Our assembly cells pick up small parts with air-driven hands, and we want our own two-finger pneumatic angular gripper for them.
It will be sold as a catalogue item and must fit machines already in use.

1. Volume: 20,000 a year.
2. Both fingers move together. Each swings at least 5° inward and 12° outward from parallel.
3. Air: filtered, 1.5 to 7 bar, from an outside 5/2 valve. Air drives both directions.
4. Closing torque: 0.76 N m on each finger at 5 bar.
5. Payload: 0.26 kg held by friction, 30 mm out from the finger pivots, at 5 bar.
6. Rate: up to 180 cycles a minute.
7. Largest size, fingers in any position: 58 mm wide, 31 mm thick, 90 mm long. Mass at most 220 g.
8. Tail mounting: locating recess 21 mm +0.05/0, 1.5 mm deep, and two M5, 10 mm deep, on a diagonal of 32 x 18 mm.
9. Side mounting: on both broad faces two M5, 8 mm deep, 30 mm apart, 29 mm from the tail, also clear for M4 through-bolts. On one narrow side two M5, 8 mm deep, 18.5 mm apart, 35 mm from the tail.
10. Air ports: two M5 on the other narrow side, 15 mm apart, 22 mm from the tail.
11. Our tooling bolts to each finger with two M4, 9 mm apart.
12. It accepts 4 mm round C-slot magnetic switches (3 mT), slid in from the tail, that report open and closed.
13. Speed is set on the gripper with a small screwdriver. The setting holds, and nothing can be unscrewed into the cell under pressure.
14. Indoor, dry, -20 to 70 °C.

We are an ordinary pneumatics maker with machining, presswork and assembly. Suppliers cover castings, forgings, extrusions, mouldings, powder metal, springs, seals, heat treatment, grinding and coatings.

# The design

**What the fingers ask of the air**

A closing torque of 0.76 N m gives 25 N at 30 mm. The payload weighs 2.6 N, so torque sets the cylinder size, not payload. Structure is sized at 7 bar in the stronger direction.

**Choosing the bore between the bolts**

One cylinder along the middle drives both fingers, so they stay in step. Two small cylinders, one per finger, would let the fingers arrive separately and push the part off centre.

The bore is boxed in. The M4 through-bolts are 30 mm apart and need 4.3 mm holes, so a 25 mm bore would leave 15 - 2.15 - 12.5 = 0.35 mm of wall. A 16 mm bore with an 8 mm rod closes with 75 N at 5 bar. It would need pivots 20.2 mm off centre for 0.76 N m before friction, and the fingers at 12° open would span about 60 mm against the allowed 58.

I take a 20 mm bore, a 10 mm rod and pivots 17.5 mm off centre. Closing force is 0.5 x 236 mm² = 118 N, opening force 0.5 x 314 = 157 N.

**From a straight stroke to two swinging fingers**

A rack on the rod with a toothed sector on each finger gives the same torque at a 17.5 mm pitch radius. It needs teeth on the rod and on both fingers for only 18° of swing. A cross pin in the rod's slotted head, running in a fork on each finger, does the same with flat faces.

The pin runs from 1.8 mm below the pivot line to 3.9 mm above it. That is a 5.7 mm stroke, and atan(1.8/17.5) = 5.9° inward and atan(3.9/17.5) = 12.6° outward. Each fork has its own roller, since the fingers turn opposite ways. The rollers are hardened 420 stainless, 5.96 mm in a 6 mm fork. Equal finger loads cancel their sideways push on the rod.

Each finger gets half the rod force at 17.5 mm: 58.9 x 17.5 = 1.03 N m closing with the fingers parallel. Seals, pins and rollers may take a quarter, which leaves 0.77 N m. That is barely enough, so the friction has to be measured. A 12 mm rod with pivots 15 mm off centre would leave only 0.57 N m, and a 10 mm rod there 0.66.

A rod of 10 mm throughout would thin the cheeks beside the slot from 2.9 to 1.9 mm. It therefore keeps a 12 mm head, which stays 0.6 mm clear of the front cover when the fingers are closed. The lowest 0.6 mm of the slot still lies in the 10 mm rod. Each cheek is 1.9 mm thick there and has 10 mm², so the 220 N of opening at 7 bar make 220 / (2 x 10) = 11 MPa.

**One finger shape for both sides**

The arm is 2.9 mm thick and lies to one side of the finger's middle. Turned half round, the same piece makes the other finger, and the two arms pass each other inside the 6.2 mm slot. At 40,000 a year, metal injection moulding gives the arm, fork and pocketed flanks in one shot, where milling would cut each pocket separately. The steel is a low-alloy carburising grade like 16MnCr5, hardened, then ground at hub and fork.

At 7 bar opening, the roller presses with 110/cos 12.6° = 113 N. Near the fork root that gives 113 x 3.13 / (2.9 x 2.52²/6) = 115 MPa, against a yield of roughly 600 MPa for this steel once hardened. Fatigue under the tools' stopping blows is still to be worked out.

The pivots are 4 mm class pins of hardened 420, carried in both cheeks of the body. The roller's 113 N and the tool's 67 N combine to 131 N, or 5 MPa in double shear. An M3 set screw, 3 mm long, enters a groove in each pin from the finger end, since the narrow side leaves only 1.9 mm for one.

**A body that comes out of a die**

The switch slots are undercut and run the full length, so the body is an aluminium 6063-T6 extrusion, 42 x 27.5 mm, sawn to 55 mm. Milling from solid would cut two undercut slots in every piece. The slot floor leaves 2.2 mm of wall to the bore, and at 7 bar 0.7 x 10 / 2.2 = 3 MPa.

Hard anodising gives the piston seal its running surface. It also closes the tail recess, which is therefore cut at 21.04 mm.

**Closing the cylinder**

The front cover goes in from the tail and stops on a shoulder, so pressure and piston blows seat it. A light press holds it when there is no air. The back cover sits in front of a DIN 472 circlip, which takes 0.7 x 314 = 220 N. Both covers are turned from 6061-T6. The front one is hard anodised, because its bore is also the rod guide.

The rod is 303 stainless, ground last for its seal. The piston is turned 6061-T6, held by an M4 screw that sees 165 N in closing, or 19 MPa, on top of 142 MPa from tightening.

An 8 mm spigot would leave the rod a shoulder only 0.4 mm wide at the piston. The spigot is 7 mm, so 22 mm² bear on the magnet plate. The screw, tightened to 1 N m, pulls with about 1250 N; with the 220 N of opening that makes 66 MPa.

TPU bumpers end both strokes. Their faces are grooved. With a flat rear bumper, air would start the piston on only the 137 mm² outside the ring; the grooves add the 79 mm² inside it.

**Telling open from closed**

A 16 x 12 x 2 mm ring magnet rides on the piston, clamped through a nitrile washer by a 304 stainless plate. Its middle moves from 17.2 to 22.9 mm from the tail. I estimate that a 3 mT switch responds within 4.7 mm. Set at 13.8 mm it then reports only closed, and at 26.3 mm only open.

**Air paths and the speed screw**

The closing port is drilled straight into the rod side. The opening port meets a lengthwise drilling, plugged by a pressed ball, that leads past a needle valve to the tail side. The piston seal crosses neither mouth.

The needle screws into its brass housing from the inside, and its 3.9 mm collar cannot pass the M3 thread. A lock nut would stand further out, so the needle's O-ring holds the setting by drag. Air at 7 bar pushes with 8.8 N, which can turn the screw with only 8.8 x 0.5/2π = 0.7 N mm.

The housing has to stay in as well. A 7 mm socket could unscrew a lasting hexagon under pressure, and a blade wider than the needle a slotted one. The hexagon therefore sits on a neck 4 mm outside and 3.4 mm inside, and breaks off once the housing is tight. What stays is a smooth cone without a slot, glued in its thread. At about 220 MPa in shear the neck breaks at 220 x π(4³ - 3.4³)/12 = 1400 N mm, or 1.4 N m. The price is that a worn valve can't be changed.

**Bought parts, hoses and cables**

Seals, O-rings, circlip, magnet, dowel, screws, ball and valve gasket are standard items. Two hoses go to the M5 ports. Switch cables leave along the slots; on a tail mounting the switches must go in first.

**Assembly and service**

1. Press in the ball, then the front cover with its seals.
2. Press the dowel through the rod and both rollers. It slides through one cheek (4.02 mm) and grips only in the other (3.98 mm), which the press supports, so the slot is not squeezed shut.
3. Pass the rod in from the finger end. From the tail add front bumper, plate, piston and screw.
4. Fit the back cover and circlip.
5. Slide each finger onto its roller, then fit pins and set screws.
6. Put glue on the valve's thread, tighten it until the hexagon breaks off, test for leaks and apply the label.

The circlip opens the cylinder for new piston seals. The fingers come off with one set screw and one pin each.

**Check against the brief**

- Volume: met; extrusion, turning and moulding all suit 20,000 a year.
- Swing: met at nominal sizes, 5.9° in against 5° and 12.6° out against 12°. Outward only 3.9 - 17.5 x tan 12° = 0.18 mm of travel is spare, so the tolerances from front cover to pivot have to be added up.
- Air: both directions are driven. Starting at 1.5 bar is to be tested.
- Closing torque: not shown. At 5 bar 0.77 N m is left against 0.76, and only if friction takes no more than a quarter, which is a guess. That is to be measured.
- Payload: met. 0.77/0.03 = 26 N a finger; with friction of 0.2 on two faces that holds 10 N against 2.6 N.
- Rate: to be tested. At 100 mm/s a stroke takes 57 ms of a 333 ms cycle.
- Size: met, 55.1 mm wide with fingers open (limit 58), 27.5 thick (31), 79.1 long (90).
- Mass: met on an estimate of 174 g against 220 g, to be weighed.
- Tail and side mounting, ports and finger threads: hole places and depths met. The tail has M5 10 mm deep on 32 x 18 mm; the faces M5 8 deep, 30 apart at 29, with 4.3 mm right through; the narrow side M5 8 deep, 18.5 apart at 35; the ports are 15 apart at 22, the fingers' M4 9 apart. The recess has to be gauged after coating, and its 21.04 mm cut corrected if it leaves 21 +0.05/0. The finger hubs stand 0.5 mm out of the narrow sides, so a plate mounted there has to end within 48 mm of the tail. Plates already in use are to be checked for that.
- Switches: fit met, with room for a 4.25 mm round under the slot's lips against a 4 mm switch; switching points to be tested. M4 through-bolts cross the slots, with their flanks 27 mm from the tail. The open switch may then foul, and that is not settled. If its nose reaches the bolts, the magnet has to move toward the tail, or the buyer be asked whether the M5 face threads will do.
- Speed setting: met in shape, to be tested. The small screwdriver cannot take the needle out, and the housing's cone gives neither a socket nor a blade a hold. The torque at which the hexagon breaks is to be tested. Whether the needle still turns freely after the break is to be tested. Holding under vibration is to be tested. One needle throttles the tail chamber in both directions, so opening and closing cannot be set separately.
- Temperature: nitrile and TPU are chosen for it; to be tested at both ends.

The mechanism is greased but open, and the rod has no wiper. That suits a dry cell, not a dusty one.

Two tests hold up release:

- Valve housing: the hexagon has to break off every time with the housing tight, since a housing that can be unscrewed can fly out at someone.
- Closing friction: above a quarter, the fingers close too weakly. The pivots then have to move outward, in a wider body and with a longer stroke to keep the swing; the width leaves 1.4 mm a side.

design.py (build123d, millimetres) builds the pieces and their assembly, and ends with product, the parts list, where each made piece names the folder of its shop programs. Its other words: bodies: what moves as one, the first standing still; joins: how the copies of a body hold; joints: a tree, each at 0 in the pose drawn; holds_by: the pair that keeps a setting, or hand, or load; flexible: thin and springy; stops: copies that meet at the end of a range; loops: pins that close a linkage; order: each copy with the way it comes from, and how far; show: about six seconds of the product at work; stands: false if it is held, hung or bolted down; mounted: what a wall, door or bench holds; along: threaded on before the wire is fixed; yearly: how many are made in a year; spec: the ratings, loads, sizes and flows of such a product; drives: what moves each axis; tools: tool points with their payload.

FILE: design.py
"""Two-finger pneumatic angular gripper, 20 mm bore, double acting."""

from math import atan, cos, degrees, pi, radians, sin, tan

from build123d import *


# Metric threads: (major diameter, pitch)
M3, M4, M5, M6_FINE = (3, 0.5), (4, 0.7), (5, 0.8), (6, 0.5)
drill_point = 118
tap_lead, drill_past = 2.5, 1.5  # pitches by which the tap goes past the full thread, and the drill past the tap
lead_angle = 30  # lead-in where a seal is pushed into a bore or onto the rod
edge_break = 0.3

# Body: extruded section
body_width, body_thickness, body_length = 42, 27.5, 55
corner_chamfer, profile_radius = 0.7, 0.4
band_width, band_depth = 20, 0.5
channel_width, channel_depth, channel_slope, channel_step, groove_radius = 6, 3.5, 0.8, 0.5, 0.2
neck_width, neck_length = 3.2, 0.6
sensor_width, sensor_floor = 4.4, 12.2  # takes the 4 mm round C-slot switch, with 4.25 free under the lips
extruded_bore = 17

# Body: jaw end
slot_width, slot_depth = 10.3, 13
opening_d = 23
opening_floor = 41
pivot_x, pivot_z, pivot_d, pivot_sink = 17.5, 50.2, 4, 5
lock_y, lock_length, lock_sink = 9.75, 3, 3.6

# Body: mounting threads and air ports, all M5 x 0.8; depths are of full thread
m5_sink = 6
face_x, face_z, face_depth = 15, 29, 8
face_through = 4.3  # passes an M4 bolt (ISO 273, fine), and is still a core hole for M5-6H (4.13 to 4.33)
side_y, side_z, side_depth = 9.25, 35, 8  # tapped 10 deep, of which a screw may use 8
tail_x, tail_y, tail_depth = 16, 9, 10
port_y, port_z, port_depth = 7.5, 22, 5
port_drilling = 2

# Body: cylinder
bore_d = 20
recess_d, recess_depth = 21, 1.5
clip_groove_d, clip_groove_width = 22, 1.1  # DIN 472, bore 21
coat_room = 0.04  # recess and groove are cut over size, since the hard anodising closes them
recess_cut, clip_groove_cut = recess_d + coat_room, clip_groove_d + coat_room
rear_shoulder, front_shoulder, seat_d = 3.6, 33.5, 18
bore_lead = 0.3
drilling_end = 5  # both air drillings run on to this distance from the middle

# Body: flow valve and its feed
valve_z = 7.5
valve_sink, valve_thread_depth, valve_floor, orifice_d = 6.2, 5.25, 8, 1.8
feed_x, ball_d = 16, 2.5
feed_d, feed_top, ball_seat_d, ball_seat_depth = 2.3, 21, 2.47, 2.8
ball_z = 1.4

# Jaw
jaw_width, jaw_thickness, jaw_length, jaw_radius, tip_radius = 10, 8, 28.7, 0.4, 0.5
jaw_hole_tip, jaw_hole_pitch, jaw_sink = 5.2, 9, 4.8
pocket_width, pocket_rim, pocket_radius, boss_d = 4.5, 1.8, 0.4, 7.8
ejector_d, ejector_depth = 2.2, 0.2  # seats of the mould's ejectors, on the bosses of one flank
pocket_start, web = 4, 3
arm_offset, arm_thickness, arm_half, arm_length, arm_chamfer, gusset = 0.1, 2.9, 5.5, 20, 1.2, 3.3
arm_knee, fork_width, fork_lead, fork_flat = 10, 6, 0.4, 16.7
fork_root, fork_relief, fork_radius = 13.8, 0.25, 2  # run-out for the grinding wheel
jaw_draft, grind_stock = 0.5, 0.1

# Pivot pin and roller
pin_d, pin_length, pin_chamfer, dimple_d = pivot_d - 0.03, body_thickness, 0.4, 1
pin_groove_d, pin_groove_width = 3.2, 3.15  # takes the tip of the set screw
drive_pin_d, drive_pin_length = 4, 12
roller_d, roller_bore, roller_length, roller_chamfer = fork_width - 0.04, 4.03, 3, 0.2

# Piston rod, measured from its shoulder
guide_d = 10
rod_d = guide_d - 0.08  # the guide closes by 0.025 with its coat and 0.02 when the cover is pressed in
rod_slot_width, head_height = 6.2, 5.2
head_d, head_start = 11.92, 21.2  # the head is wider than the guide, and clears the front cover with the jaws closed
rod_pin_z, rod_slot_floor = 28, 7.4  # the slot stays out of the guide
rod_slip_hole, rod_press_hole = 4.02, 3.98  # the m6 pin slides through the -Y cheek and is tight in the +Y one only
socket_d, socket_depth = 7, 4
spigot_d, spigot_length, spigot_land, rod_lead, rod_thread_depth = socket_d - 0.04, 4.7, 1, 0.4, 10.5

# Piston group
piston_d, piston_length, piston_land = bore_d - 0.15, 5.6, 1.5
piston_groove_d, piston_groove_width = 14, 2.5
piston_seal_width, seal_waist, seal_squeeze = 2.24, 0.35, 0.25
screw_length, screw_hole, screw_recess_d, screw_recess_depth = 12, 4.5, 8, 4.2
# At the switch the magnet gives 11 mT, and 1.6 mT in its reverse lobes: a 3 mT switch is on within 4.7 of it and nowhere else.
magnet_d, magnet_bore, magnet_height = 16, 12, 2
washer_d, washer_thickness, washer_squeeze = magnet_d, 1.5, 0.3  # squeezed, it spreads to 17.2, or 18.4 from the thickest sheet
washer_bore = 11.4  # stretched onto the hub, where it keeps the magnet until the plate clamps both
magnet_seat_d, magnet_seat_height = 18, 2
plate_d, plate_bore, plate_thickness = 19, 7.4, 1
hub_d, hub_length = magnet_bore - 0.2, magnet_seat_height + magnet_height + washer_thickness - washer_squeeze

# Bumpers: rings with vent grooves, so that air reaches the whole piston at rest
front_bumper_d, front_bumper_bore, front_bumper_height = 17, 9.5, 1.5  # stretched onto the rod, and captive on it
rear_bumper_d, rear_bumper_bore, rear_bumper_height = 15, 10, 3
bead_d, bead_height, bead_groove_d, bead_groove_width = 15.7, 0.6, 15.9, 0.8  # snaps the rear bumper into its seat
vents, vent_width, vent_depth = 4, 2, 0.5

# O-rings, nitrile: (bore, cord); a static gland is four fifths of its cord deep
rear_ring, front_ring, spigot_ring = (17.5, 1.5), (15.5, 1.5), (5, 1)
needle_ring = (2.5, 1)  # squeezed by a quarter, so that its drag keeps the needle's setting
gland_share, large_groove, small_groove = 0.8, 2, 1.5

# Covers and circlip
cover_play, cover_press = 0.1, 0.04
back_flange, back_land, bumper_seat_d, bumper_seat_depth = 1, 0.8, 15, 1.5
press_length = 4
rod_seal_d, rod_seal_width, rod_groove_width, rod_groove_z = 14, 3, 3.5, 1.2
clip_thickness, clip_back, clip_lug, clip_hole, clip_gap = 1, 2.4, 4.2, 2, 4  # DIN 472

# Valve housing: a smooth cone, tightened on its gasket by a hexagon that breaks off at its neck near 1.4 N m
gasket_d, gasket_bore, gasket_thickness = 8, 6.1, 0.8
housing_d, housing_rim, cone_top_d, housing_head = 7.9, 0.3, 4.6, 2.2
hexagon_flats, hexagon_height = 7, 3
break_d, break_bore, break_length = 4, 3.4, 0.4  # the neck; its bore clears the needle
driver_slot, driver_depth, slot_angle = 0.5, 0.9, 19
housing_length, housing_neck, housing_relief = 5, 5.3, 0.8  # into the body; the feed opens past its nose
nut_length, housing_bore, housing_lead = 4, 4, 0.35

# Needle, measured from its slotted end, which takes a 0.4 x 2 blade. That end lies flush in the cone
# It is screwed into the housing from the inside, so that its collar keeps it captive
turns_to_shut, turns_to_stop = 2, 1
collar_d, collar_land, relief_d, needle_relief = housing_bore - 0.1, 0.5, 2.3, 1.1
needle_length, needle_taper = 11.2, 8

# Label
label_width, label_length, label_thickness, label_z, label_radius = 9, 35, 0.1, 8.2, 0.5

# Stroke, and the heights of the stack with the jaws closed
stroke = 5.7
clip_z = recess_depth
back_cover_z = clip_z + clip_thickness
back_cover_height = back_flange + 2 * back_land + large_groove
rear_bumper_z = back_cover_z + back_cover_height - bumper_seat_depth
piston_z = rear_bumper_z + rear_bumper_height
magnet_z = piston_z + piston_length + magnet_seat_height
plate_z = piston_z + piston_length + hub_length
rod_z = plate_z + plate_thickness
drive_z = rod_z + rod_pin_z
front_cover_z = rod_z + front_bumper_height + stroke
front_flange, front_cover_height = front_shoulder - front_cover_z, opening_floor - front_cover_z
closed_angle = degrees(atan((pivot_z - drive_z) / pivot_x))
open_angle = degrees(atan((drive_z + stroke - pivot_z) / pivot_x))
valve_top = gasket_thickness + housing_head
collar_start = nut_length + turns_to_stop * M3[1]
needle_groove_at = collar_start + collar_land
collar_end = needle_groove_at + small_groove + collar_land
jaw_holes = [jaw_length - jaw_hole_tip - k * jaw_hole_pitch for k in range(2)]

UP = (Align.CENTER, Align.CENTER, Align.MIN)
DOWN = (Align.CENTER, Align.CENTER, Align.MAX)


def tap_drill(thread):
    return thread[0] - thread[1]


def tap_reach(thread, depth):
    """How deep the tip of the tap goes for this depth of full thread."""
    return depth + tap_lead * thread[1]


def drill_reach(thread, depth):
    return tap_reach(thread, depth) + drill_past * thread[1]


def point_length(d):
    return d / 2 / tan(radians(drill_point / 2))


def lead_length(rise):
    return rise / tan(radians(lead_angle))


def groove_d(bore, ring):
    """The floor of the groove for an O-ring that seals in this bore."""
    return bore - 2 * gland_share * ring[1]


def turned(outline):
    """A solid of revolution about Z from (diameter, z) corners."""
    with BuildPart() as piece:
        with BuildSketch(Plane.XZ):
            Polygon(*[(d / 2, z) for d, z in outline], align=None)
        revolve(axis=Axis.Z)
    return piece.part


def hole(*steps, sink=0):
    """A drilled hole down from z = 0: (diameter, depth) steps, the drill's point, a 90 degree countersink."""
    first, (last, depth) = steps[0][0], steps[-1]
    outline = [(0, 0), (sink, 0), (first, (first - sink) / 2)] if sink else [(0, 0), (first, 0)]
    for (d, z), (below, _) in zip(steps, steps[1:]):
        outline += [(d, -z), (below, -z)]
    return turned(outline + [(last, -depth), (0, -depth - point_length(last))])


def tapped(thread, depth, sink):
    return hole((thread[0], tap_reach(thread, depth)), (tap_drill(thread), drill_reach(thread, depth)), sink=sink)


def entering(x, y, z, outward):
    """The place of a hole's mouth, its Z pointing out of the piece."""
    return Plane(origin=(x, y, z), z_dir=outward).location


def cross_slot(width, depth, top):
    """The section, on the YZ plane, of a slot with a lead-in on both edges."""
    side = [(width / 2, top - depth), (width / 2, top - edge_break), (width / 2 + edge_break, top)]
    with BuildSketch(Plane.YZ) as slot:
        Polygon(*side, *[(-y, z) for y, z in reversed(side)], align=None)
    return slot.sketch


def body_section():
    """The extruded outline: chamfered corners, a band on each broad face, a sensor groove in each narrow side."""
    x, y = body_width / 2, body_thickness / 2
    step, step_y = x - channel_depth - channel_slope, channel_width / 2 - channel_slope
    neck = step - channel_step
    quarter = [
        (sensor_floor, sensor_width / 2), (neck - neck_length, sensor_width / 2), (neck - neck_length, neck_width / 2),
        (neck, neck_width / 2), (neck, step_y), (step, step_y), (x - channel_depth, channel_width / 2), (x, channel_width / 2),
        (x, y - corner_chamfer), (x - corner_chamfer, y),
        ((band_width + band_depth) / 2, y), ((band_width - band_depth) / 2, y - band_depth),
    ]
    half = quarter + [(-u, v) for u, v in reversed(quarter)]
    with BuildSketch() as section:
        Polygon(*half, *[(-u, -v) for u, v in half], align=None)
        fillet([v for v in section.vertices() if abs(v.Y) < channel_width and abs(v.X) < x], groove_radius)
        fillet([v for v in section.vertices() if abs(v.Y) > channel_width or abs(v.X) > x - groove_radius], profile_radius)
    return section.sketch


def make_body():
    x, y = body_width / 2, body_thickness / 2
    lead = lead_length(bore_lead)
    clip_top = recess_depth + clip_groove_width
    cylinder = turned([
        (0, 0), (recess_cut + 2 * bore_lead, 0), (recess_cut, lead), (recess_cut, recess_depth),
        (clip_groove_cut, recess_depth), (clip_groove_cut, clip_top), (recess_cut, clip_top),
        (recess_cut, rear_shoulder), (bore_d + 2 * bore_lead, rear_shoulder), (bore_d, rear_shoulder + lead),
        (bore_d, front_shoulder), (seat_d + 2 * bore_lead, front_shoulder), (seat_d, front_shoulder + lead),
        (seat_d, opening_floor), (opening_d, opening_floor), (opening_d, body_length - edge_break),
        (opening_d + 2 * edge_break, body_length), (0, body_length),
    ])
    valve_tap = tap_reach(M6_FINE, valve_thread_depth)
    valve = turned([
        (0, 0), (valve_sink, 0), (M6_FINE[0], (M6_FINE[0] - valve_sink) / 2), (M6_FINE[0], -valve_tap),
        (tap_drill(M6_FINE), -valve_tap), (tap_drill(M6_FINE), -valve_floor), (0, -valve_floor),
    ])
    section, slot = body_section(), cross_slot(slot_width, slot_depth, body_length)
    pivot_hole = hole((pivot_d, y), sink=pivot_sink)
    face_hole = hole((M5[0], tap_reach(M5, face_depth)), (face_through, y), sink=m5_sink)
    lock_hole = hole((M3[0], body_length - pivot_z), sink=lock_sink)
    side_hole, tail_hole, port = (tapped(M5, depth, m5_sink) for depth in (side_depth, tail_depth, port_depth))
    drilling, orifice = hole((port_drilling, x - drilling_end)), hole((orifice_d, x - drilling_end))
    feed = hole((ball_seat_d, ball_seat_depth), (feed_d, feed_top), sink=ball_d + edge_break)
    with BuildPart() as body:
        extrude(section, body_length)
        add(cylinder, mode=Mode.SUBTRACT)
        extrude(slot, x, both=True, mode=Mode.SUBTRACT)
        # Pivots and mounting threads, from both broad faces
        with Locations(*[entering(i * pivot_x, j * y, pivot_z, (0, j, 0)) for i in (-1, 1) for j in (-1, 1)]):
            add(pivot_hole, mode=Mode.SUBTRACT)
        with Locations(*[entering(i * face_x, j * y, face_z, (0, j, 0)) for i in (-1, 1) for j in (-1, 1)]):
            add(face_hole, mode=Mode.SUBTRACT)
        # Set screws of the pivots, and the mounting threads of the narrow side and the tail
        with Locations(*[entering(i * pivot_x, lock_y, body_length, (0, 0, 1)) for i in (-1, 1)]):
            add(lock_hole, mode=Mode.SUBTRACT)
        with Locations(*[entering(x, j * side_y, side_z, (1, 0, 0)) for j in (-1, 1)]):
            add(side_hole, mode=Mode.SUBTRACT)
        with Locations(*[entering(i * tail_x, i * tail_y, 0, (0, 0, -1)) for i in (-1, 1)]):
            add(tail_hole, mode=Mode.SUBTRACT)
        # Air: the closing port leads straight to the rod side, the opening port down the feed and through the valve
        with Locations(*[entering(-x, j * port_y, port_z, (-1, 0, 0)) for j in (-1, 1)]):
            add(port, mode=Mode.SUBTRACT)
        with Locations(entering(-x, -port_y, port_z, (-1, 0, 0))):
            add(drilling, mode=Mode.SUBTRACT)
        with Locations(entering(-x, port_y, valve_z, (-1, 0, 0))):
            add(valve, mode=Mode.SUBTRACT)
            add(orifice, mode=Mode.SUBTRACT)
        with Locations(entering(-feed_x, port_y, 0, (0, 0, -1))):
            add(feed, mode=Mode.SUBTRACT)
    return body.part


def jaw_pocket(side):
    """The room that one half of the mould takes out of a flank, round the two thread bosses."""
    top = jaw_length - pocket_rim
    floor = Plane(origin=(0, side * web / 2, (top + pocket_start) / 2), x_dir=(1, 0, 0), z_dir=(0, side, 0))
    with BuildPart() as pocket:
        with BuildSketch(floor):
            Rectangle(pocket_width, top - pocket_start)
        extrude(amount=jaw_width / 2, taper=-jaw_draft)
        with Locations(*[(0, 0, z) for z in jaw_holes]):
            Cylinder(boss_d / 2, jaw_thickness, rotation=(0, 90, 0), mode=Mode.SUBTRACT)
        mouth = pocket.faces().sort_by(Axis((0, 0, 0), (0, side, 0)))[-1]
        fillet([e for e in pocket.edges() if e not in mouth.edges()], pocket_radius)
    return pocket.part


def jaw_blank():
    """The jaw as moulded: pivot on Y, finger along +Z, forked arm toward -X. The mould parts at the arm's inner face."""
    half, fork, relief = jaw_thickness / 2, fork_width / 2 - grind_stock, fork_width / 2 + fork_relief
    parting = Plane.XZ.offset(-arm_offset)
    pockets = [jaw_pocket(side) for side in (-1, 1)]
    with BuildSketch(parting) as finger:
        with BuildLine():
            Polyline((half, 0), (half, jaw_length), (-half, jaw_length), (-half, 0))
            ThreePointArc((-half, 0), (0, -half), (half, 0))
        make_face()
        fillet(finger.vertices().group_by(Axis.Y)[-1], tip_radius)
    prong = [
        (-fork_root, relief), (relief - fork - fork_flat, relief), (-fork_flat, fork), (fork_lead - arm_length, fork),
        (-arm_length, fork + fork_lead), (-arm_length, arm_half - arm_chamfer), (arm_chamfer - arm_length, arm_half),
    ]
    with BuildSketch(parting) as arm:
        Polygon(
            (0, arm_half + gusset + half), (-half - gusset, arm_half), *reversed(prong), *[(u, -v) for u, v in prong],
            (-arm_knee, -arm_half), (0, arm_offset - half), align=None,
        )
        fillet([v for v in arm.vertices() if abs(v.X + fork_root) < 0.01], fork_radius)
    with BuildPart() as blank:
        extrude(finger.sketch, jaw_width / 2 + arm_offset, dir=(0, -1, 0), taper=jaw_draft)
        extrude(finger.sketch, jaw_width / 2 - arm_offset, dir=(0, 1, 0), taper=jaw_draft)
        flanks = blank.faces().sort_by(Axis.Y)
        fillet(flanks[0].edges() + flanks[-1].edges(), jaw_radius)
        extrude(arm.sketch, arm_thickness, dir=(0, 1, 0), taper=jaw_draft)
        fillet(blank.edges(Select.NEW).sort_by(SortBy.LENGTH)[-1], jaw_radius)
        add(pockets, mode=Mode.SUBTRACT)
        with Locations(*[entering(0, ejector_depth - boss_d / 2, z, (0, -1, 0)) for z in jaw_holes]):
            Cylinder(ejector_d / 2, 2 * ejector_depth, align=UP, mode=Mode.SUBTRACT)
        with Locations(*[entering(0, j * jaw_width / 2, 0, (0, j, 0)) for j in (-1, 1)]):
            CounterSinkHole(pivot_d / 2 - grind_stock, pivot_d / 2 + edge_break, jaw_width, counter_sink_angle=90)
        with Locations(*[(0, 0, z) for z in jaw_holes]):
            Cylinder(tap_drill(M4) / 2, jaw_thickness + 1, rotation=(0, 90, 0), mode=Mode.SUBTRACT)
    return blank.part


def make_jaw():
    """The blank with its two M4 threads tapped, and its pivot bore and fork ground."""
    blank = jaw_blank()
    with BuildPart() as jaw:
        add(blank)
        with Locations(*[entering(i * jaw_thickness / 2, 0, z, (i, 0, 0)) for i in (-1, 1) for z in jaw_holes]):
            CounterSinkHole(M4[0] / 2, jaw_sink / 2, jaw_thickness, counter_sink_angle=90)
        Cylinder(pivot_d / 2, jaw_width, rotation=(90, 0, 0), mode=Mode.SUBTRACT)
        with Locations((-arm_length, 0, 0)):
            Box(2 * (arm_length - fork_flat + fork_relief), jaw_width, fork_width, mode=Mode.SUBTRACT)
    return jaw.part


def make_pivot_pin():
    end = pin_length / 2
    with BuildPart() as pin:
        Cylinder(pin_d / 2, pin_length)
        chamfer(pin.edges().filter_by(GeomType.CIRCLE), pin_chamfer)
        with BuildSketch(Plane.XZ):  # groove for the set screw
            with Locations((pin_groove_d / 2, lock_y)):
                Rectangle(pin_d, pin_groove_width, align=(Align.MIN, Align.CENTER))
        revolve(axis=Axis.Z, mode=Mode.SUBTRACT)
        with Locations(entering(0, 0, end, (0, 0, 1)), entering(0, 0, -end, (0, 0, -1))):
            Cone(0, dimple_d / 2, dimple_d / 2, align=DOWN, mode=Mode.SUBTRACT)
    return pin.part


def make_roller():
    with BuildPart() as roller:
        Cylinder(roller_d / 2, roller_length, align=UP)
        chamfer(roller.edges().filter_by(GeomType.CIRCLE), roller_chamfer)
        Hole(roller_bore / 2)
        chamfer(roller.edges().filter_by(GeomType.CIRCLE).group_by(SortBy.RADIUS)[0], edge_break)
    return roller.part


def make_piston_rod():
    top, groove = rod_pin_z + head_height, spigot_land - spigot_length
    blank = turned([
        (0, -spigot_length), (spigot_d - 2 * edge_break, -spigot_length), (spigot_d, edge_break - spigot_length),
        (spigot_d, groove), (groove_d(socket_d, spigot_ring), groove), (groove_d(socket_d, spigot_ring), groove + small_groove),
        (spigot_d, groove + small_groove), (spigot_d, 0),
        (rod_d - 2 * rod_lead, 0), (rod_d, lead_length(rod_lead)), (rod_d, head_start), (head_d - 2 * edge_break, head_start),
        (head_d, head_start + edge_break), (head_d, top - edge_break), (head_d - 2 * edge_break, top), (0, top),
    ])
    thread = tapped(M4, rod_thread_depth, M4[0] + edge_break)
    slot = cross_slot(rod_slot_width, head_height + rod_slot_floor, top)
    with BuildPart() as rod:
        add(blank)
        with Locations(entering(0, 0, -spigot_length, (0, 0, -1))):
            add(thread, mode=Mode.SUBTRACT)
        extrude(slot, head_d, both=True, mode=Mode.SUBTRACT)
        for j, d in ((-1, rod_slip_hole), (1, rod_press_hole)):
            with Locations(entering(0, 0, rod_pin_z, (0, j, 0))):
                Cylinder(d / 2, head_d, align=UP, mode=Mode.SUBTRACT)
        with Locations(*[entering(0, j * drive_pin_length / 2, rod_pin_z, (0, j, 0)) for j in (-1, 1)]):
            Cone(0, pivot_sink / 2, pivot_sink / 2, align=DOWN, mode=Mode.SUBTRACT)
    return rod.part


def make_piston():
    top, c = piston_length + hub_length, edge_break
    with BuildPart() as piston:
        Cylinder(piston_d / 2, piston_length, align=UP)
        chamfer(piston.edges().filter_by(GeomType.CIRCLE), c)
        Cylinder(magnet_seat_d / 2, piston_length + magnet_seat_height, align=UP)
        Cylinder(hub_d / 2, top, align=UP)
        with BuildSketch(Plane.XZ):  # seal groove
            with Locations((piston_groove_d / 2, piston_land)):
                Rectangle(piston_d, piston_groove_width, align=(Align.MIN, Align.MIN))
        revolve(axis=Axis.Z, mode=Mode.SUBTRACT)
        with Locations((0, 0, top)):
            CounterBoreHole(screw_hole / 2, socket_d / 2, socket_depth)
            Cone(socket_d / 2, socket_d / 2 + c, lead_length(c), align=DOWN, mode=Mode.SUBTRACT)
        Cylinder(screw_recess_d / 2, screw_recess_depth, align=UP, mode=Mode.SUBTRACT)
        chamfer(piston.faces().sort_by(Axis.Z)[-1].outer_wire().edges(), c)
    return piston.part


def make_front_cover():
    flange, seat, nose = bore_d - cover_play, seat_d + cover_press, seat_d - cover_play
    c, groove, top = edge_break, front_flange + press_length, front_cover_height
    with BuildPart() as cover:
        with BuildSketch(Plane.XZ):
            Polygon(*[(d / 2, z) for d, z in [
                (guide_d + 2 * c, 0), (flange - 2 * c, 0), (flange, c), (flange, front_flange), (seat, front_flange),
                (seat, groove - c), (nose, groove), (groove_d(seat_d, front_ring), groove), (groove_d(seat_d, front_ring), groove + large_groove),
                (nose, groove + large_groove), (nose, top - c), (nose - 2 * c, top), (guide_d + 2 * c, top), (guide_d, top - c),
                (guide_d, rod_groove_z + rod_groove_width), (rod_seal_d, rod_groove_z + rod_groove_width), (rod_seal_d, rod_groove_z),
                (guide_d, rod_groove_z), (guide_d, c),
            ]], align=None)
        revolve(axis=Axis.Z)
    return cover.part


def make_back_cover():
    with BuildPart() as cover:
        Cylinder((bore_d - cover_play) / 2, back_cover_height, align=UP)
        Cylinder((recess_d - cover_play) / 2, back_flange, align=UP)
        ends = cover.faces().sort_by(Axis.Z)
        chamfer(ends[0].edges() + ends[-1].edges(), edge_break)
        with BuildSketch(Plane.XZ):  # O-ring groove
            with Locations((groove_d(bore_d, rear_ring) / 2, back_flange + back_land)):
                Rectangle(bore_d, large_groove, align=(Align.MIN, Align.MIN))
        revolve(axis=Axis.Z, mode=Mode.SUBTRACT)
        with Locations((0, 0, back_cover_height)):
            Hole(bumper_seat_d / 2, bumper_seat_depth)
        chamfer(cover.faces().sort_by(Axis.Z)[-1].inner_wires()[0].edges(), edge_break)
        with Locations((0, 0, back_cover_height - bumper_seat_depth)):
            Cylinder(bead_groove_d / 2, bead_groove_width, align=UP, mode=Mode.SUBTRACT)
    return cover.part


def ring(d, bore, height):
    with BuildPart() as piece:
        with BuildSketch():
            Circle(d / 2)
            Circle(bore / 2, mode=Mode.SUBTRACT)
        extrude(amount=height)
    return piece.part


def make_magnet_plate():
    return ring(plate_d, plate_bore, plate_thickness)


def make_magnet_washer():
    return ring(washer_d, washer_bore, washer_thickness)


def bumper(d, bore, height):
    blank = ring(d, bore, height)
    with BuildPart() as piece:
        add(blank)
        with BuildSketch(Plane.XY.offset(height)):
            with PolarLocations((d + bore) / 4, vents, 180 / vents):
                Rectangle(d - bore, vent_width)
        extrude(amount=-vent_depth, mode=Mode.SUBTRACT)
    return piece.part


def make_front_bumper():
    return bumper(front_bumper_d, front_bumper_bore, front_bumper_height)


def make_rear_bumper():
    vented, bead = bumper(rear_bumper_d, rear_bumper_bore, rear_bumper_height), ring(bead_d, rear_bumper_bore, bead_height)
    with BuildPart() as piece:
        add([vented, bead])
    return piece.part


def valve_blank():
    """The valve housing as turned, with its hexagon. Z points out of the body, whose face is z = 0."""
    c, floor, break_top = edge_break, valve_top - nut_length, valve_top + break_length
    shank = turned([
        (break_bore, break_top), (break_d, break_top), (break_d, valve_top), (cone_top_d, valve_top),
        (housing_d, gasket_thickness + housing_rim), (housing_d, gasket_thickness),
        (M6_FINE[0], gasket_thickness), (M6_FINE[0], 0), (housing_neck, 0), (housing_neck, -housing_relief), (M6_FINE[0], -housing_relief),
        (M6_FINE[0], c - housing_length), (M6_FINE[0] - 2 * c, -housing_length), (housing_bore + 2 * housing_lead, -housing_length),
        (housing_bore, lead_length(housing_lead) - housing_length), (housing_bore, floor), (M3[0], floor),
        (M3[0], valve_top), (break_bore, valve_top),
    ])
    with BuildPart() as blank:
        add(shank)
        with BuildSketch(Plane.XY.offset(break_top)):
            RegularPolygon(hexagon_flats / 2, 6, major_radius=False)
            Circle(break_bore / 2, mode=Mode.SUBTRACT)
        extrude(amount=hexagon_height)
    return blank.part


def make_valve_housing():
    """The blank as it stays in the body, its hexagon broken off."""
    blank = valve_blank()
    with BuildPart() as housing:
        add(blank)
        with Locations((0, 0, valve_top)):
            Cylinder(hexagon_flats, 2 * hexagon_height, align=UP, mode=Mode.SUBTRACT)
    return housing.part


def needle_cone(depth):
    """The cone's diameter this far from the slotted end: it fills the orifice when the needle is shut."""
    seat = valve_top + valve_floor - turns_to_shut * M3[1]
    return orifice_d + 2 * (seat - depth) * tan(radians(needle_taper))


# A ramp leads the O-ring from the cone up over the collar
ramp_end = collar_end + (collar_d - needle_cone(collar_end)) / 2 / (tan(radians(lead_angle)) - tan(radians(needle_taper)))


def make_needle():
    """Z points out of the body; the slotted end is z = 0."""
    c, groove_end = edge_break, needle_groove_at + small_groove
    outline = [
        (0, 0), (M3[0] - 2 * c, 0), (M3[0], c), (M3[0], collar_start - needle_relief), (relief_d, collar_start - needle_relief),
        (relief_d, collar_start), (collar_d, collar_start), (collar_d, needle_groove_at), (needle_ring[0], needle_groove_at),
        (needle_ring[0], groove_end), (collar_d, groove_end), (collar_d, collar_end),
        (needle_cone(ramp_end), ramp_end), (needle_cone(needle_length), needle_length), (0, needle_length),
    ]
    with BuildPart() as needle:
        with BuildSketch(Plane.XZ):
            Polygon(*[(d / 2, -depth) for d, depth in outline], align=None)
        revolve(axis=Axis.Z)
        Box(collar_d, driver_slot, driver_depth, align=DOWN, mode=Mode.SUBTRACT)
    return needle.part


def make_label():
    with BuildPart() as label:
        with BuildSketch():
            RectangleRounded(label_width, label_length, label_radius)
        extrude(amount=label_thickness)
    return label.part


# Bought parts

def make_magnet():
    return ring(magnet_d, magnet_bore, magnet_height)


def make_gasket():
    return ring(gasket_d, gasket_bore, gasket_thickness)


def make_o_ring(size):
    bore, cord = size
    with BuildPart() as o_ring:
        Torus((bore + cord) / 2, cord / 2)
    return o_ring.part


def make_piston_seal():
    """A waisted double-acting seal, drawn free: it stands into both the bore and the floor of its groove."""
    inner, outer = piston_groove_d / 2 - seal_squeeze, bore_d / 2 + seal_squeeze
    with BuildPart() as seal:
        with BuildSketch(Plane.XZ):
            with Locations(((inner + outer) / 2, 0)):
                SlotOverall(outer - inner, piston_seal_width)
                with Locations(*[(0, j * (piston_seal_width - seal_waist)) for j in (-1, 1)]):
                    Circle(piston_seal_width / 2, mode=Mode.SUBTRACT)
        revolve(axis=Axis.Z)
    return seal.part


def make_rod_seal():
    """A U-cup, drawn free, with its lips toward the pressure at z = 0."""
    lip = (rod_seal_d - guide_d) / 3
    return turned([
        (guide_d - 2 * seal_squeeze, 0), (guide_d + lip - seal_squeeze, 0), ((guide_d + rod_seal_d) / 2, rod_seal_width / 2),
        (rod_seal_d - lip + seal_squeeze, 0), (rod_seal_d + 2 * seal_squeeze, 0), (rod_seal_d, rod_seal_width), (guide_d, rod_seal_width),
    ])


def make_circlip():
    """As it lies in its groove, the lugs toward +X."""
    r = clip_groove_d / 2
    lug_angle = degrees((clip_gap + clip_lug) / 2 / (r - clip_lug / 2))
    with BuildPart() as clip:
        with BuildSketch():
            Circle(r)
            with Locations((clip_back / 4, 0)):
                Circle(r - 0.75 * clip_back, mode=Mode.SUBTRACT)
            with PolarLocations(r - clip_lug / 2 - 0.1, 2, -lug_angle, 2 * lug_angle, endpoint=True):
                Circle(clip_lug / 2)
                Circle(clip_hole / 2, mode=Mode.SUBTRACT)
            with Locations((r, 0)):
                Rectangle(r, clip_gap + 0.5, mode=Mode.SUBTRACT)
        extrude(amount=clip_thickness)
    return clip.part


def make_piston_screw():
    """ISO 4762 M4."""
    with BuildPart() as screw:
        Cylinder(M4[0] / 2, screw_length, align=DOWN)
        Cylinder(3.5, 4, align=UP)
        ends = screw.faces().sort_by(Axis.Z)
        chamfer(ends[0].edges() + ends[-1].edges(), 0.4)
        with BuildSketch(Plane.XY.offset(4)):
            RegularPolygon(1.5, 6, major_radius=False)
        extrude(amount=-2.2, mode=Mode.SUBTRACT)
    return screw.part


def make_set_screw():
    """ISO 4026 M3."""
    with BuildPart() as screw:
        Cylinder(M3[0] / 2, lock_length, align=DOWN)
        chamfer(screw.faces().sort_by(Axis.Z)[0].edges(), 0.35)
        with BuildSketch():
            RegularPolygon(0.75, 6, major_radius=False)
        extrude(amount=-1.6, mode=Mode.SUBTRACT)
    return screw.part


def make_drive_pin():
    """ISO 8734, hardened stainless."""
    with BuildPart() as pin:
        Cylinder(drive_pin_d / 2, drive_pin_length, align=UP)
        chamfer(pin.edges().filter_by(GeomType.CIRCLE), pin_chamfer)
    return pin.part


def make_ball():
    with BuildPart() as ball:
        Sphere(ball_d / 2)
    return ball.part


if __name__ == "__main__":
    jaw, pivot_pin, set_screw, roller = make_jaw(), make_pivot_pin(), make_set_screw(), make_roller()
    along_y = Rot(-90, 0, 0)
    right_jaw = Pos(pivot_x, 0, pivot_z) * Rot(0, -closed_angle, 0)
    valve = Pos(-body_width / 2, port_y, valve_z) * Rot(0, -90, 0) * Rot(0, 0, 90 - slot_angle)
    needle = valve * Pos(0, 0, valve_top)
    lock_top = pivot_z + pin_groove_d / 2 + lock_length
    roller_y = (rod_slot_width / 2 - roller_length) / 2
    assembly = Compound(children=[
        Location() * make_body(),  # Body-1
        Pos(-feed_x, port_y, ball_z) * make_ball(),  # Ball-1
        Pos(0, 0, front_cover_z) * make_front_cover(),  # Front cover-1
        Pos(0, 0, front_shoulder + press_length + large_groove / 2) * make_o_ring(front_ring),  # Front O-ring-1
        Pos(0, 0, front_cover_z + rod_groove_z + rod_groove_width - rod_seal_width) * make_rod_seal(),  # Rod seal-1
        Pos(0, 0, back_cover_z) * make_back_cover(),  # Back cover-1
        Pos(0, 0, back_cover_z + back_flange + back_land + large_groove / 2) * make_o_ring(rear_ring),  # Rear O-ring-1
        Pos(0, 0, rear_bumper_z) * make_rear_bumper(),  # Rear bumper-1
        Pos(0, 0, clip_z) * make_circlip(),  # Circlip-1
        Pos(0, 0, rod_z) * make_piston_rod(),  # Piston rod-1
        Pos(0, -drive_pin_length / 2, drive_z) * along_y * make_drive_pin(),  # Drive pin-1
        *[Rot(0, 0, turn) * Pos(0, roller_y, drive_z) * along_y * roller for turn in (180, 0)],  # Roller
        Pos(0, 0, rod_z) * make_front_bumper(),  # Front bumper-1
        Pos(0, 0, plate_z) * make_magnet_plate(),  # Magnet plate-1
        Pos(0, 0, magnet_z) * make_magnet(),  # Magnet-1
        Pos(0, 0, magnet_z + magnet_height - washer_squeeze / 2) * make_magnet_washer(),  # Magnet washer-1
        Pos(0, 0, piston_z) * make_piston(),  # Piston-1
        Pos(0, 0, piston_z + piston_land + piston_groove_width / 2) * make_piston_seal(),  # Piston seal-1
        Pos(0, 0, rod_z - spigot_length + spigot_land + small_groove / 2) * make_o_ring(spigot_ring),  # Spigot O-ring-1
        Pos(0, 0, piston_z + screw_recess_depth) * Rot(180, 0, 0) * make_piston_screw(),  # Piston screw-1
        *[Rot(0, 0, turn) * right_jaw * jaw for turn in (180, 0)],  # Jaw
        *[Pos(i * pivot_x, 0, pivot_z) * along_y * pivot_pin for i in (-1, 1)],  # Pivot pin
        *[Pos(i * pivot_x, lock_y, lock_top) * set_screw for i in (-1, 1)],  # Set screw
        valve * make_valve_housing(),  # Valve housing-1
        valve * make_gasket(),  # Valve gasket-1
        needle * make_needle(),  # Needle-1
        needle * Pos(0, 0, -needle_groove_at - small_groove / 2) * make_o_ring(needle_ring),  # Needle O-ring-1
        Pos(0, band_depth - body_thickness / 2, label_z + label_length / 2) * Rot(90, 0, 0) * make_label(),  # Label-1
    ])


def o_ring(size):
    return {"bought": f"ORING {size[0]}x{size[1]}", "material": "rubber NBR", "finish": "black rubber"}


def thread(size, male, start, end):
    return {"male": male, "d": size[0], "pitch": size[1], "from": start, "to": end}


rated_bar, most_bar = 5, 7
closing_area = pi / 4 * (bore_d**2 - guide_d**2)
closing_torque, opening_torque = 0.208, 0.288  # theoretical, N m on each jaw for one bar
lean = radians(closed_angle)
grip_reach = 30
valve_at = [-body_width / 2, port_y, valve_z]
needle_shut, needle_open = -360 * turns_to_shut, 360 * turns_to_stop

product = {
    "name": "Pneumatic angular gripper, 20 mm bore",
    "yearly": 20000,
    "pieces": {
        "Body": {"folder": "body", "material": "aluminium 6063-T6", "finish": "anodised aluminium", "threads": [
            *[thread(M3, False, [i * pivot_x, lock_y, body_length], [i * pivot_x, lock_y, pivot_z]) for i in (-1, 1)],
            thread(M6_FINE, False, valve_at, [tap_reach(M6_FINE, valve_thread_depth) - body_width / 2, port_y, valve_z])]},
        "Jaw": {"folder": "jaw", "material": "case-hardening steel 16MnCr5", "finish": "#8b867a steel"},
        "Pivot pin": {"folder": "pivot_pin", "material": "stainless steel 420", "finish": "blackened steel"},
        "Roller": {"folder": "roller", "material": "stainless steel 420", "finish": "stainless steel"},
        "Piston rod": {"folder": "piston_rod", "material": "stainless steel 303", "finish": "stainless steel"},
        "Piston": {"folder": "piston", "material": "aluminium 6061-T6", "finish": "anodised aluminium"},
        "Front cover": {"folder": "front_cover", "material": "aluminium 6061-T6", "finish": "anodised aluminium"},
        "Back cover": {"folder": "back_cover", "material": "aluminium 6061-T6", "finish": "anodised aluminium"},
        "Magnet plate": {"folder": "magnet_plate", "material": "stainless steel 304", "finish": "stainless steel"},
        "Magnet washer": {"folder": "magnet_washer", "material": "rubber NBR", "finish": "black rubber"},
        "Front bumper": {"folder": "front_bumper", "material": "TPU", "finish": "#d9b44a plastic"},
        "Rear bumper": {"folder": "rear_bumper", "material": "TPU", "finish": "#d9b44a plastic"},
        "Valve housing": {"folder": "valve_housing", "material": "brass C360", "finish": "#a09a86 nickel", "threads": [
            thread(M6_FINE, True, [0, 0, -housing_relief], [0, 0, -housing_length]),
            thread(M3, False, [0, 0, valve_top], [0, 0, valve_top - nut_length])]},
        "Needle": {"folder": "needle", "material": "brass C360", "finish": "#a09a86 nickel", "threads": [
            thread(M3, True, [0, 0, 0], [0, 0, needle_relief - collar_start])]},
        "Label": {"folder": "label", "material": "PET", "finish": "white plastic"},
        "Drive pin": {"bought": f"hardened dowel pin ISO 8734 {drive_pin_d}x{drive_pin_length} C1", "material": "stainless steel 420", "finish": "blackened steel", "grams": 1.2},
        "Set screw": {"bought": f"ISO4026 M3x{lock_length}", "finish": "blackened steel"},
        "Piston screw": {"bought": f"ISO4762 M4x{screw_length}", "finish": "blackened steel"},
        "Ball": {"bought": f"BALL {ball_d}", "finish": "stainless steel"},
        "Circlip": {"bought": "internal circlip DIN 472 21x1", "material": "spring steel", "finish": "zinc steel", "grams": 1, "flexible": True},
        "Magnet": {"bought": f"ring magnet NdFeB {magnet_d}x{magnet_bore}x{magnet_height}, axial", "material": "neodymium", "finish": "nickel", "grams": 1.3},
        "Piston seal": {"bought": f"pneumatic piston seal NBR {bore_d}x{piston_groove_d}x{piston_seal_width}", "material": "rubber NBR", "finish": "black rubber", "grams": 0.4},
        "Rod seal": {"bought": f"pneumatic U-cup rod seal NBR {guide_d}x{rod_seal_d}x{rod_seal_width}", "material": "rubber NBR", "finish": "black rubber", "grams": 0.3},
        "Valve gasket": {"bought": f"sealing washer {M6_FINE[0]}x{gasket_d}x{gasket_thickness}, stainless with an NBR coat", "material": "stainless steel 304", "finish": "black rubber", "grams": 0.1},
        "Front O-ring": o_ring(front_ring),
        "Rear O-ring": o_ring(rear_ring),
        "Spigot O-ring": o_ring(spigot_ring),
        "Needle O-ring": o_ring(needle_ring),
    },
    "bodies": {
        "body": ["Body-1"],
        # The rollers turn freely on the drive pin; they are listed with the piston that carries them
        "piston": ["Piston rod-1", "Drive pin-1", "Roller-1", "Roller-2", "Front bumper-1", "Magnet plate-1", "Magnet-1",
                   "Magnet washer-1", "Piston-1", "Piston seal-1", "Spigot O-ring-1", "Piston screw-1"],
        "left jaw": ["Jaw-1"],
        "right jaw": ["Jaw-2"],
        "needle": ["Needle-1", "Needle O-ring-1"],
    },
    "joins": [
        ["Ball-1", "Body-1", "press"],
        ["Front cover-1", "Body-1", "press"],
        ["Drive pin-1", "Piston rod-1", "press"],
        ["Front bumper-1", "Piston rod-1", "press"],
        ["Magnet washer-1", "Piston-1", "press"],
        ["Rear bumper-1", "Back cover-1", "snap"],
        ["Circlip-1", "Body-1", "snap"],
        ["Label-1", "Body-1", "glue"],
        ["Piston screw-1", "Piston rod-1", "glue"],
        ["Set screw-1", "Body-1", "glue"],
        ["Set screw-2", "Body-1", "glue"],
        ["Valve housing-1", "Body-1", "glue"],
    ],
    "joints": [
        {"name": "piston", "type": "slide", "on": "body", "moves": "piston", "at": [0, 0, drive_z], "axis": [0, 0, 1], "range": [0, stroke]},
        {"name": "left jaw", "type": "hinge", "on": "body", "moves": "left jaw", "at": [-pivot_x, 0, pivot_z], "axis": [0, -1, 0], "range": [0, closed_angle + open_angle]},
        {"name": "right jaw", "type": "hinge", "on": "body", "moves": "right jaw", "at": [pivot_x, 0, pivot_z], "axis": [0, 1, 0], "range": [0, closed_angle + open_angle]},
        # The needle meters over three turns, from its seat to the stop of its collar, and its O-ring stays in the bore throughout.
        {"name": "needle", "type": "screw", "on": "body", "moves": "needle", "at": valve_at, "axis": [-1, 0, 0], "pitch": M3[1],
         "range": [needle_shut, needle_open], "holds_by": ["Needle O-ring-1", "Valve housing-1"]},
    ],
    "loops": [
        {"between": ["left jaw", "piston"], "type": "slot", "at": [0, -rod_slot_width / 4, drive_z], "axis": [0, 1, 0], "along": [cos(lean), 0, -sin(lean)]},
        {"between": ["right jaw", "piston"], "type": "slot", "at": [0, rod_slot_width / 4, drive_z], "axis": [0, 1, 0], "along": [cos(lean), 0, sin(lean)]},
    ],
    "stops": [
        {"joint": "piston", "at": 0, "between": ["Piston-1", "Rear bumper-1"]},
        {"joint": "piston", "at": stroke, "between": ["Front bumper-1", "Front cover-1"]},
        {"joint": "needle", "at": needle_shut, "between": ["Needle-1", "Body-1"]},
        {"joint": "needle", "at": needle_open, "between": ["Needle-1", "Valve housing-1"]},
    ],
    # Supply: filtered air at 1.5 to 7 bar from an outside 5/2 valve; the port at -Y closes the jaws, the one at +Y opens them.
    # The closing stroke is the weaker one: 118 N at 5 bar, against 157 N opening.
    "drives": [{"joint": "piston", "by": ["Body-1", "Piston-1"], "rated": int(closing_area * rated_bar / 10), "peak": int(closing_area * most_bar / 10), "speed": 100}],
    # The work hangs by friction between both fingers, 30 out from the pivots; it is listed on one jaw
    "tools": [{"on": "Jaw-2", "at": [pivot_x - jaw_thickness / 2 - grip_reach * sin(lean), 0, pivot_z + grip_reach * cos(lean)], "payload_kg": 0.26}],
    "order": [
        {"put": ["Body-1"]},
        {"put": ["Ball-1"], "from": [0, 0, -1], "travel": 6},
        {"group": "front cover", "steps": [
            {"put": ["Front cover-1"]},
            {"put": ["Rod seal-1"], "from": [0, 0, -1], "travel": 8},
            {"put": ["Front O-ring-1"], "from": [0, 0, 1], "travel": 8}]},
        {"put": ["@front cover"], "from": [0, 0, -1], "travel": 45},
        # The rod lies on its +Y cheek in the vee of the press, and the rollers lie stacked on that cheek. The pin, guided by
        # the slip hole, lines them up by their chamfers before it reaches the tight hole, which the vee backs.
        {"group": "rod", "steps": [
            {"put": ["Piston rod-1"]},
            {"put": ["Spigot O-ring-1"], "from": [0, 0, -1], "travel": 8},
            {"put": ["Roller-2"], "from": [0, 0, 1], "travel": 12},
            {"put": ["Roller-1"], "from": [0, 0, 1], "travel": 12},
            {"put": ["Drive pin-1"], "from": [0, -1, 0], "travel": 16}]},
        {"put": ["@rod"], "from": [0, 0, 1], "travel": 45},
        # The body now stands tail up, with the rod's head on a blade of the nest. The plate drops over the spigot onto the
        # rod's shoulder, and the piston follows hub first, its magnet kept on by the washer.
        {"put": ["Front bumper-1"], "from": [0, 0, -1], "travel": 25},
        {"put": ["Magnet plate-1"], "from": [0, 0, -1], "travel": 25},
        {"group": "piston", "steps": [
            {"put": ["Piston-1"]},
            {"put": ["Piston seal-1"], "from": [0, 0, -1], "travel": 8},
            {"put": ["Magnet-1"], "from": [0, 0, 1], "travel": 8},
            {"put": ["Magnet washer-1"], "from": [0, 0, 1], "travel": 8}]},
        {"put": ["@piston"], "from": [0, 0, -1], "travel": 25},
        {"put": ["Piston screw-1"], "from": [0, 0, -1], "travel": 30},
        {"group": "back cover", "steps": [
            {"put": ["Back cover-1"]},
            {"put": ["Rear O-ring-1"], "from": [0, 0, 1], "travel": 8},
            {"put": ["Rear bumper-1"], "from": [0, 0, 1], "travel": 8}]},
        {"put": ["@back cover"], "from": [0, 0, -1], "travel": 14},
        {"put": ["Circlip-1"], "from": [0, 0, -1], "travel": 8},
        {"put": ["Jaw-1"], "from": [-cos(lean), 0, sin(lean)], "travel": 28},
        {"put": ["Pivot pin-1"], "from": [0, -1, 0], "travel": 32},
        {"put": ["Jaw-2"], "from": [cos(lean), 0, sin(lean)], "travel": 28},
        {"put": ["Pivot pin-2"], "from": [0, -1, 0], "travel": 32},
        {"put": ["Set screw-1"], "from": [0, 0, 1], "travel": 8},
        {"put": ["Set screw-2"], "from": [0, 0, 1], "travel": 8},
        {"group": "needle", "steps": [{"put": ["Needle-1"]}, {"put": ["Needle O-ring-1"], "from": [1, 0, 0], "travel": 8}]},
        {"group": "valve", "steps": [
            {"put": ["Valve housing-1"]},
            {"put": ["@needle"], "from": [1, 0, 0], "travel": 12},
            {"put": ["Valve gasket-1"], "from": [1, 0, 0], "travel": 12}]},
        {"put": ["@valve"], "from": [-1, 0, 0], "travel": 12},
        {"put": ["Label-1"], "from": [0, -1, 0], "travel": 6},
    ],
    "show": [
        {"move": {"piston": stroke}, "seconds": 0.5},
        {"move": {"piston": 0}, "seconds": 0.5},
        {"move": {"piston": stroke}, "seconds": 0.5},
        {"move": {"piston": 0}, "seconds": 0.5},
        {"move": {"needle": needle_shut + 90}, "seconds": 1},
        {"move": {"piston": stroke}, "seconds": 1},
        {"move": {"piston": 0}, "seconds": 1},
        {"move": {"needle": 0}, "seconds": 1},
    ],
    "stands": False,
    "mounted": ["Body-1"],
    "spec": {
        "size": [body_width / 2 + valve_top + pivot_x + jaw_thickness / 2, body_thickness, 79],
        "grams": 174,
        "mates": [["Body-1", "M5"], ["Jaw-1", "M4"], ["Jaw-2", "M4"]],
        "flows": [
            {"of": "air", "bar": most_bar, "in": [2 - body_width / 2, port_y, port_z], "out": [0, 0, piston_z - 1],
             "open": {"needle": needle_open}, "shut": {"needle": needle_shut}, "bore": 0.5},
            {"of": "air", "bar": most_bar, "in": [2 - body_width / 2, -port_y, port_z], "out": [0, (bore_d + guide_d) / 4, front_cover_z - 2], "bore": 1.5},
        ],
        "work": [{"drive": "piston", "by": "fluid", "out": jaw, "travel": 17, "newtons": 1000 * closing_torque * rated_bar,
                  "rated": int(closing_area * rated_bar / 10) / 2} for jaw in ("left jaw", "right jaw")],
        "loads": [{"in": "Body-1", "bar": most_bar}, *[{"joint": jaw, "newton_metres": opening_torque * most_bar} for jaw in ("left jaw", "right jaw")]],
    },
}
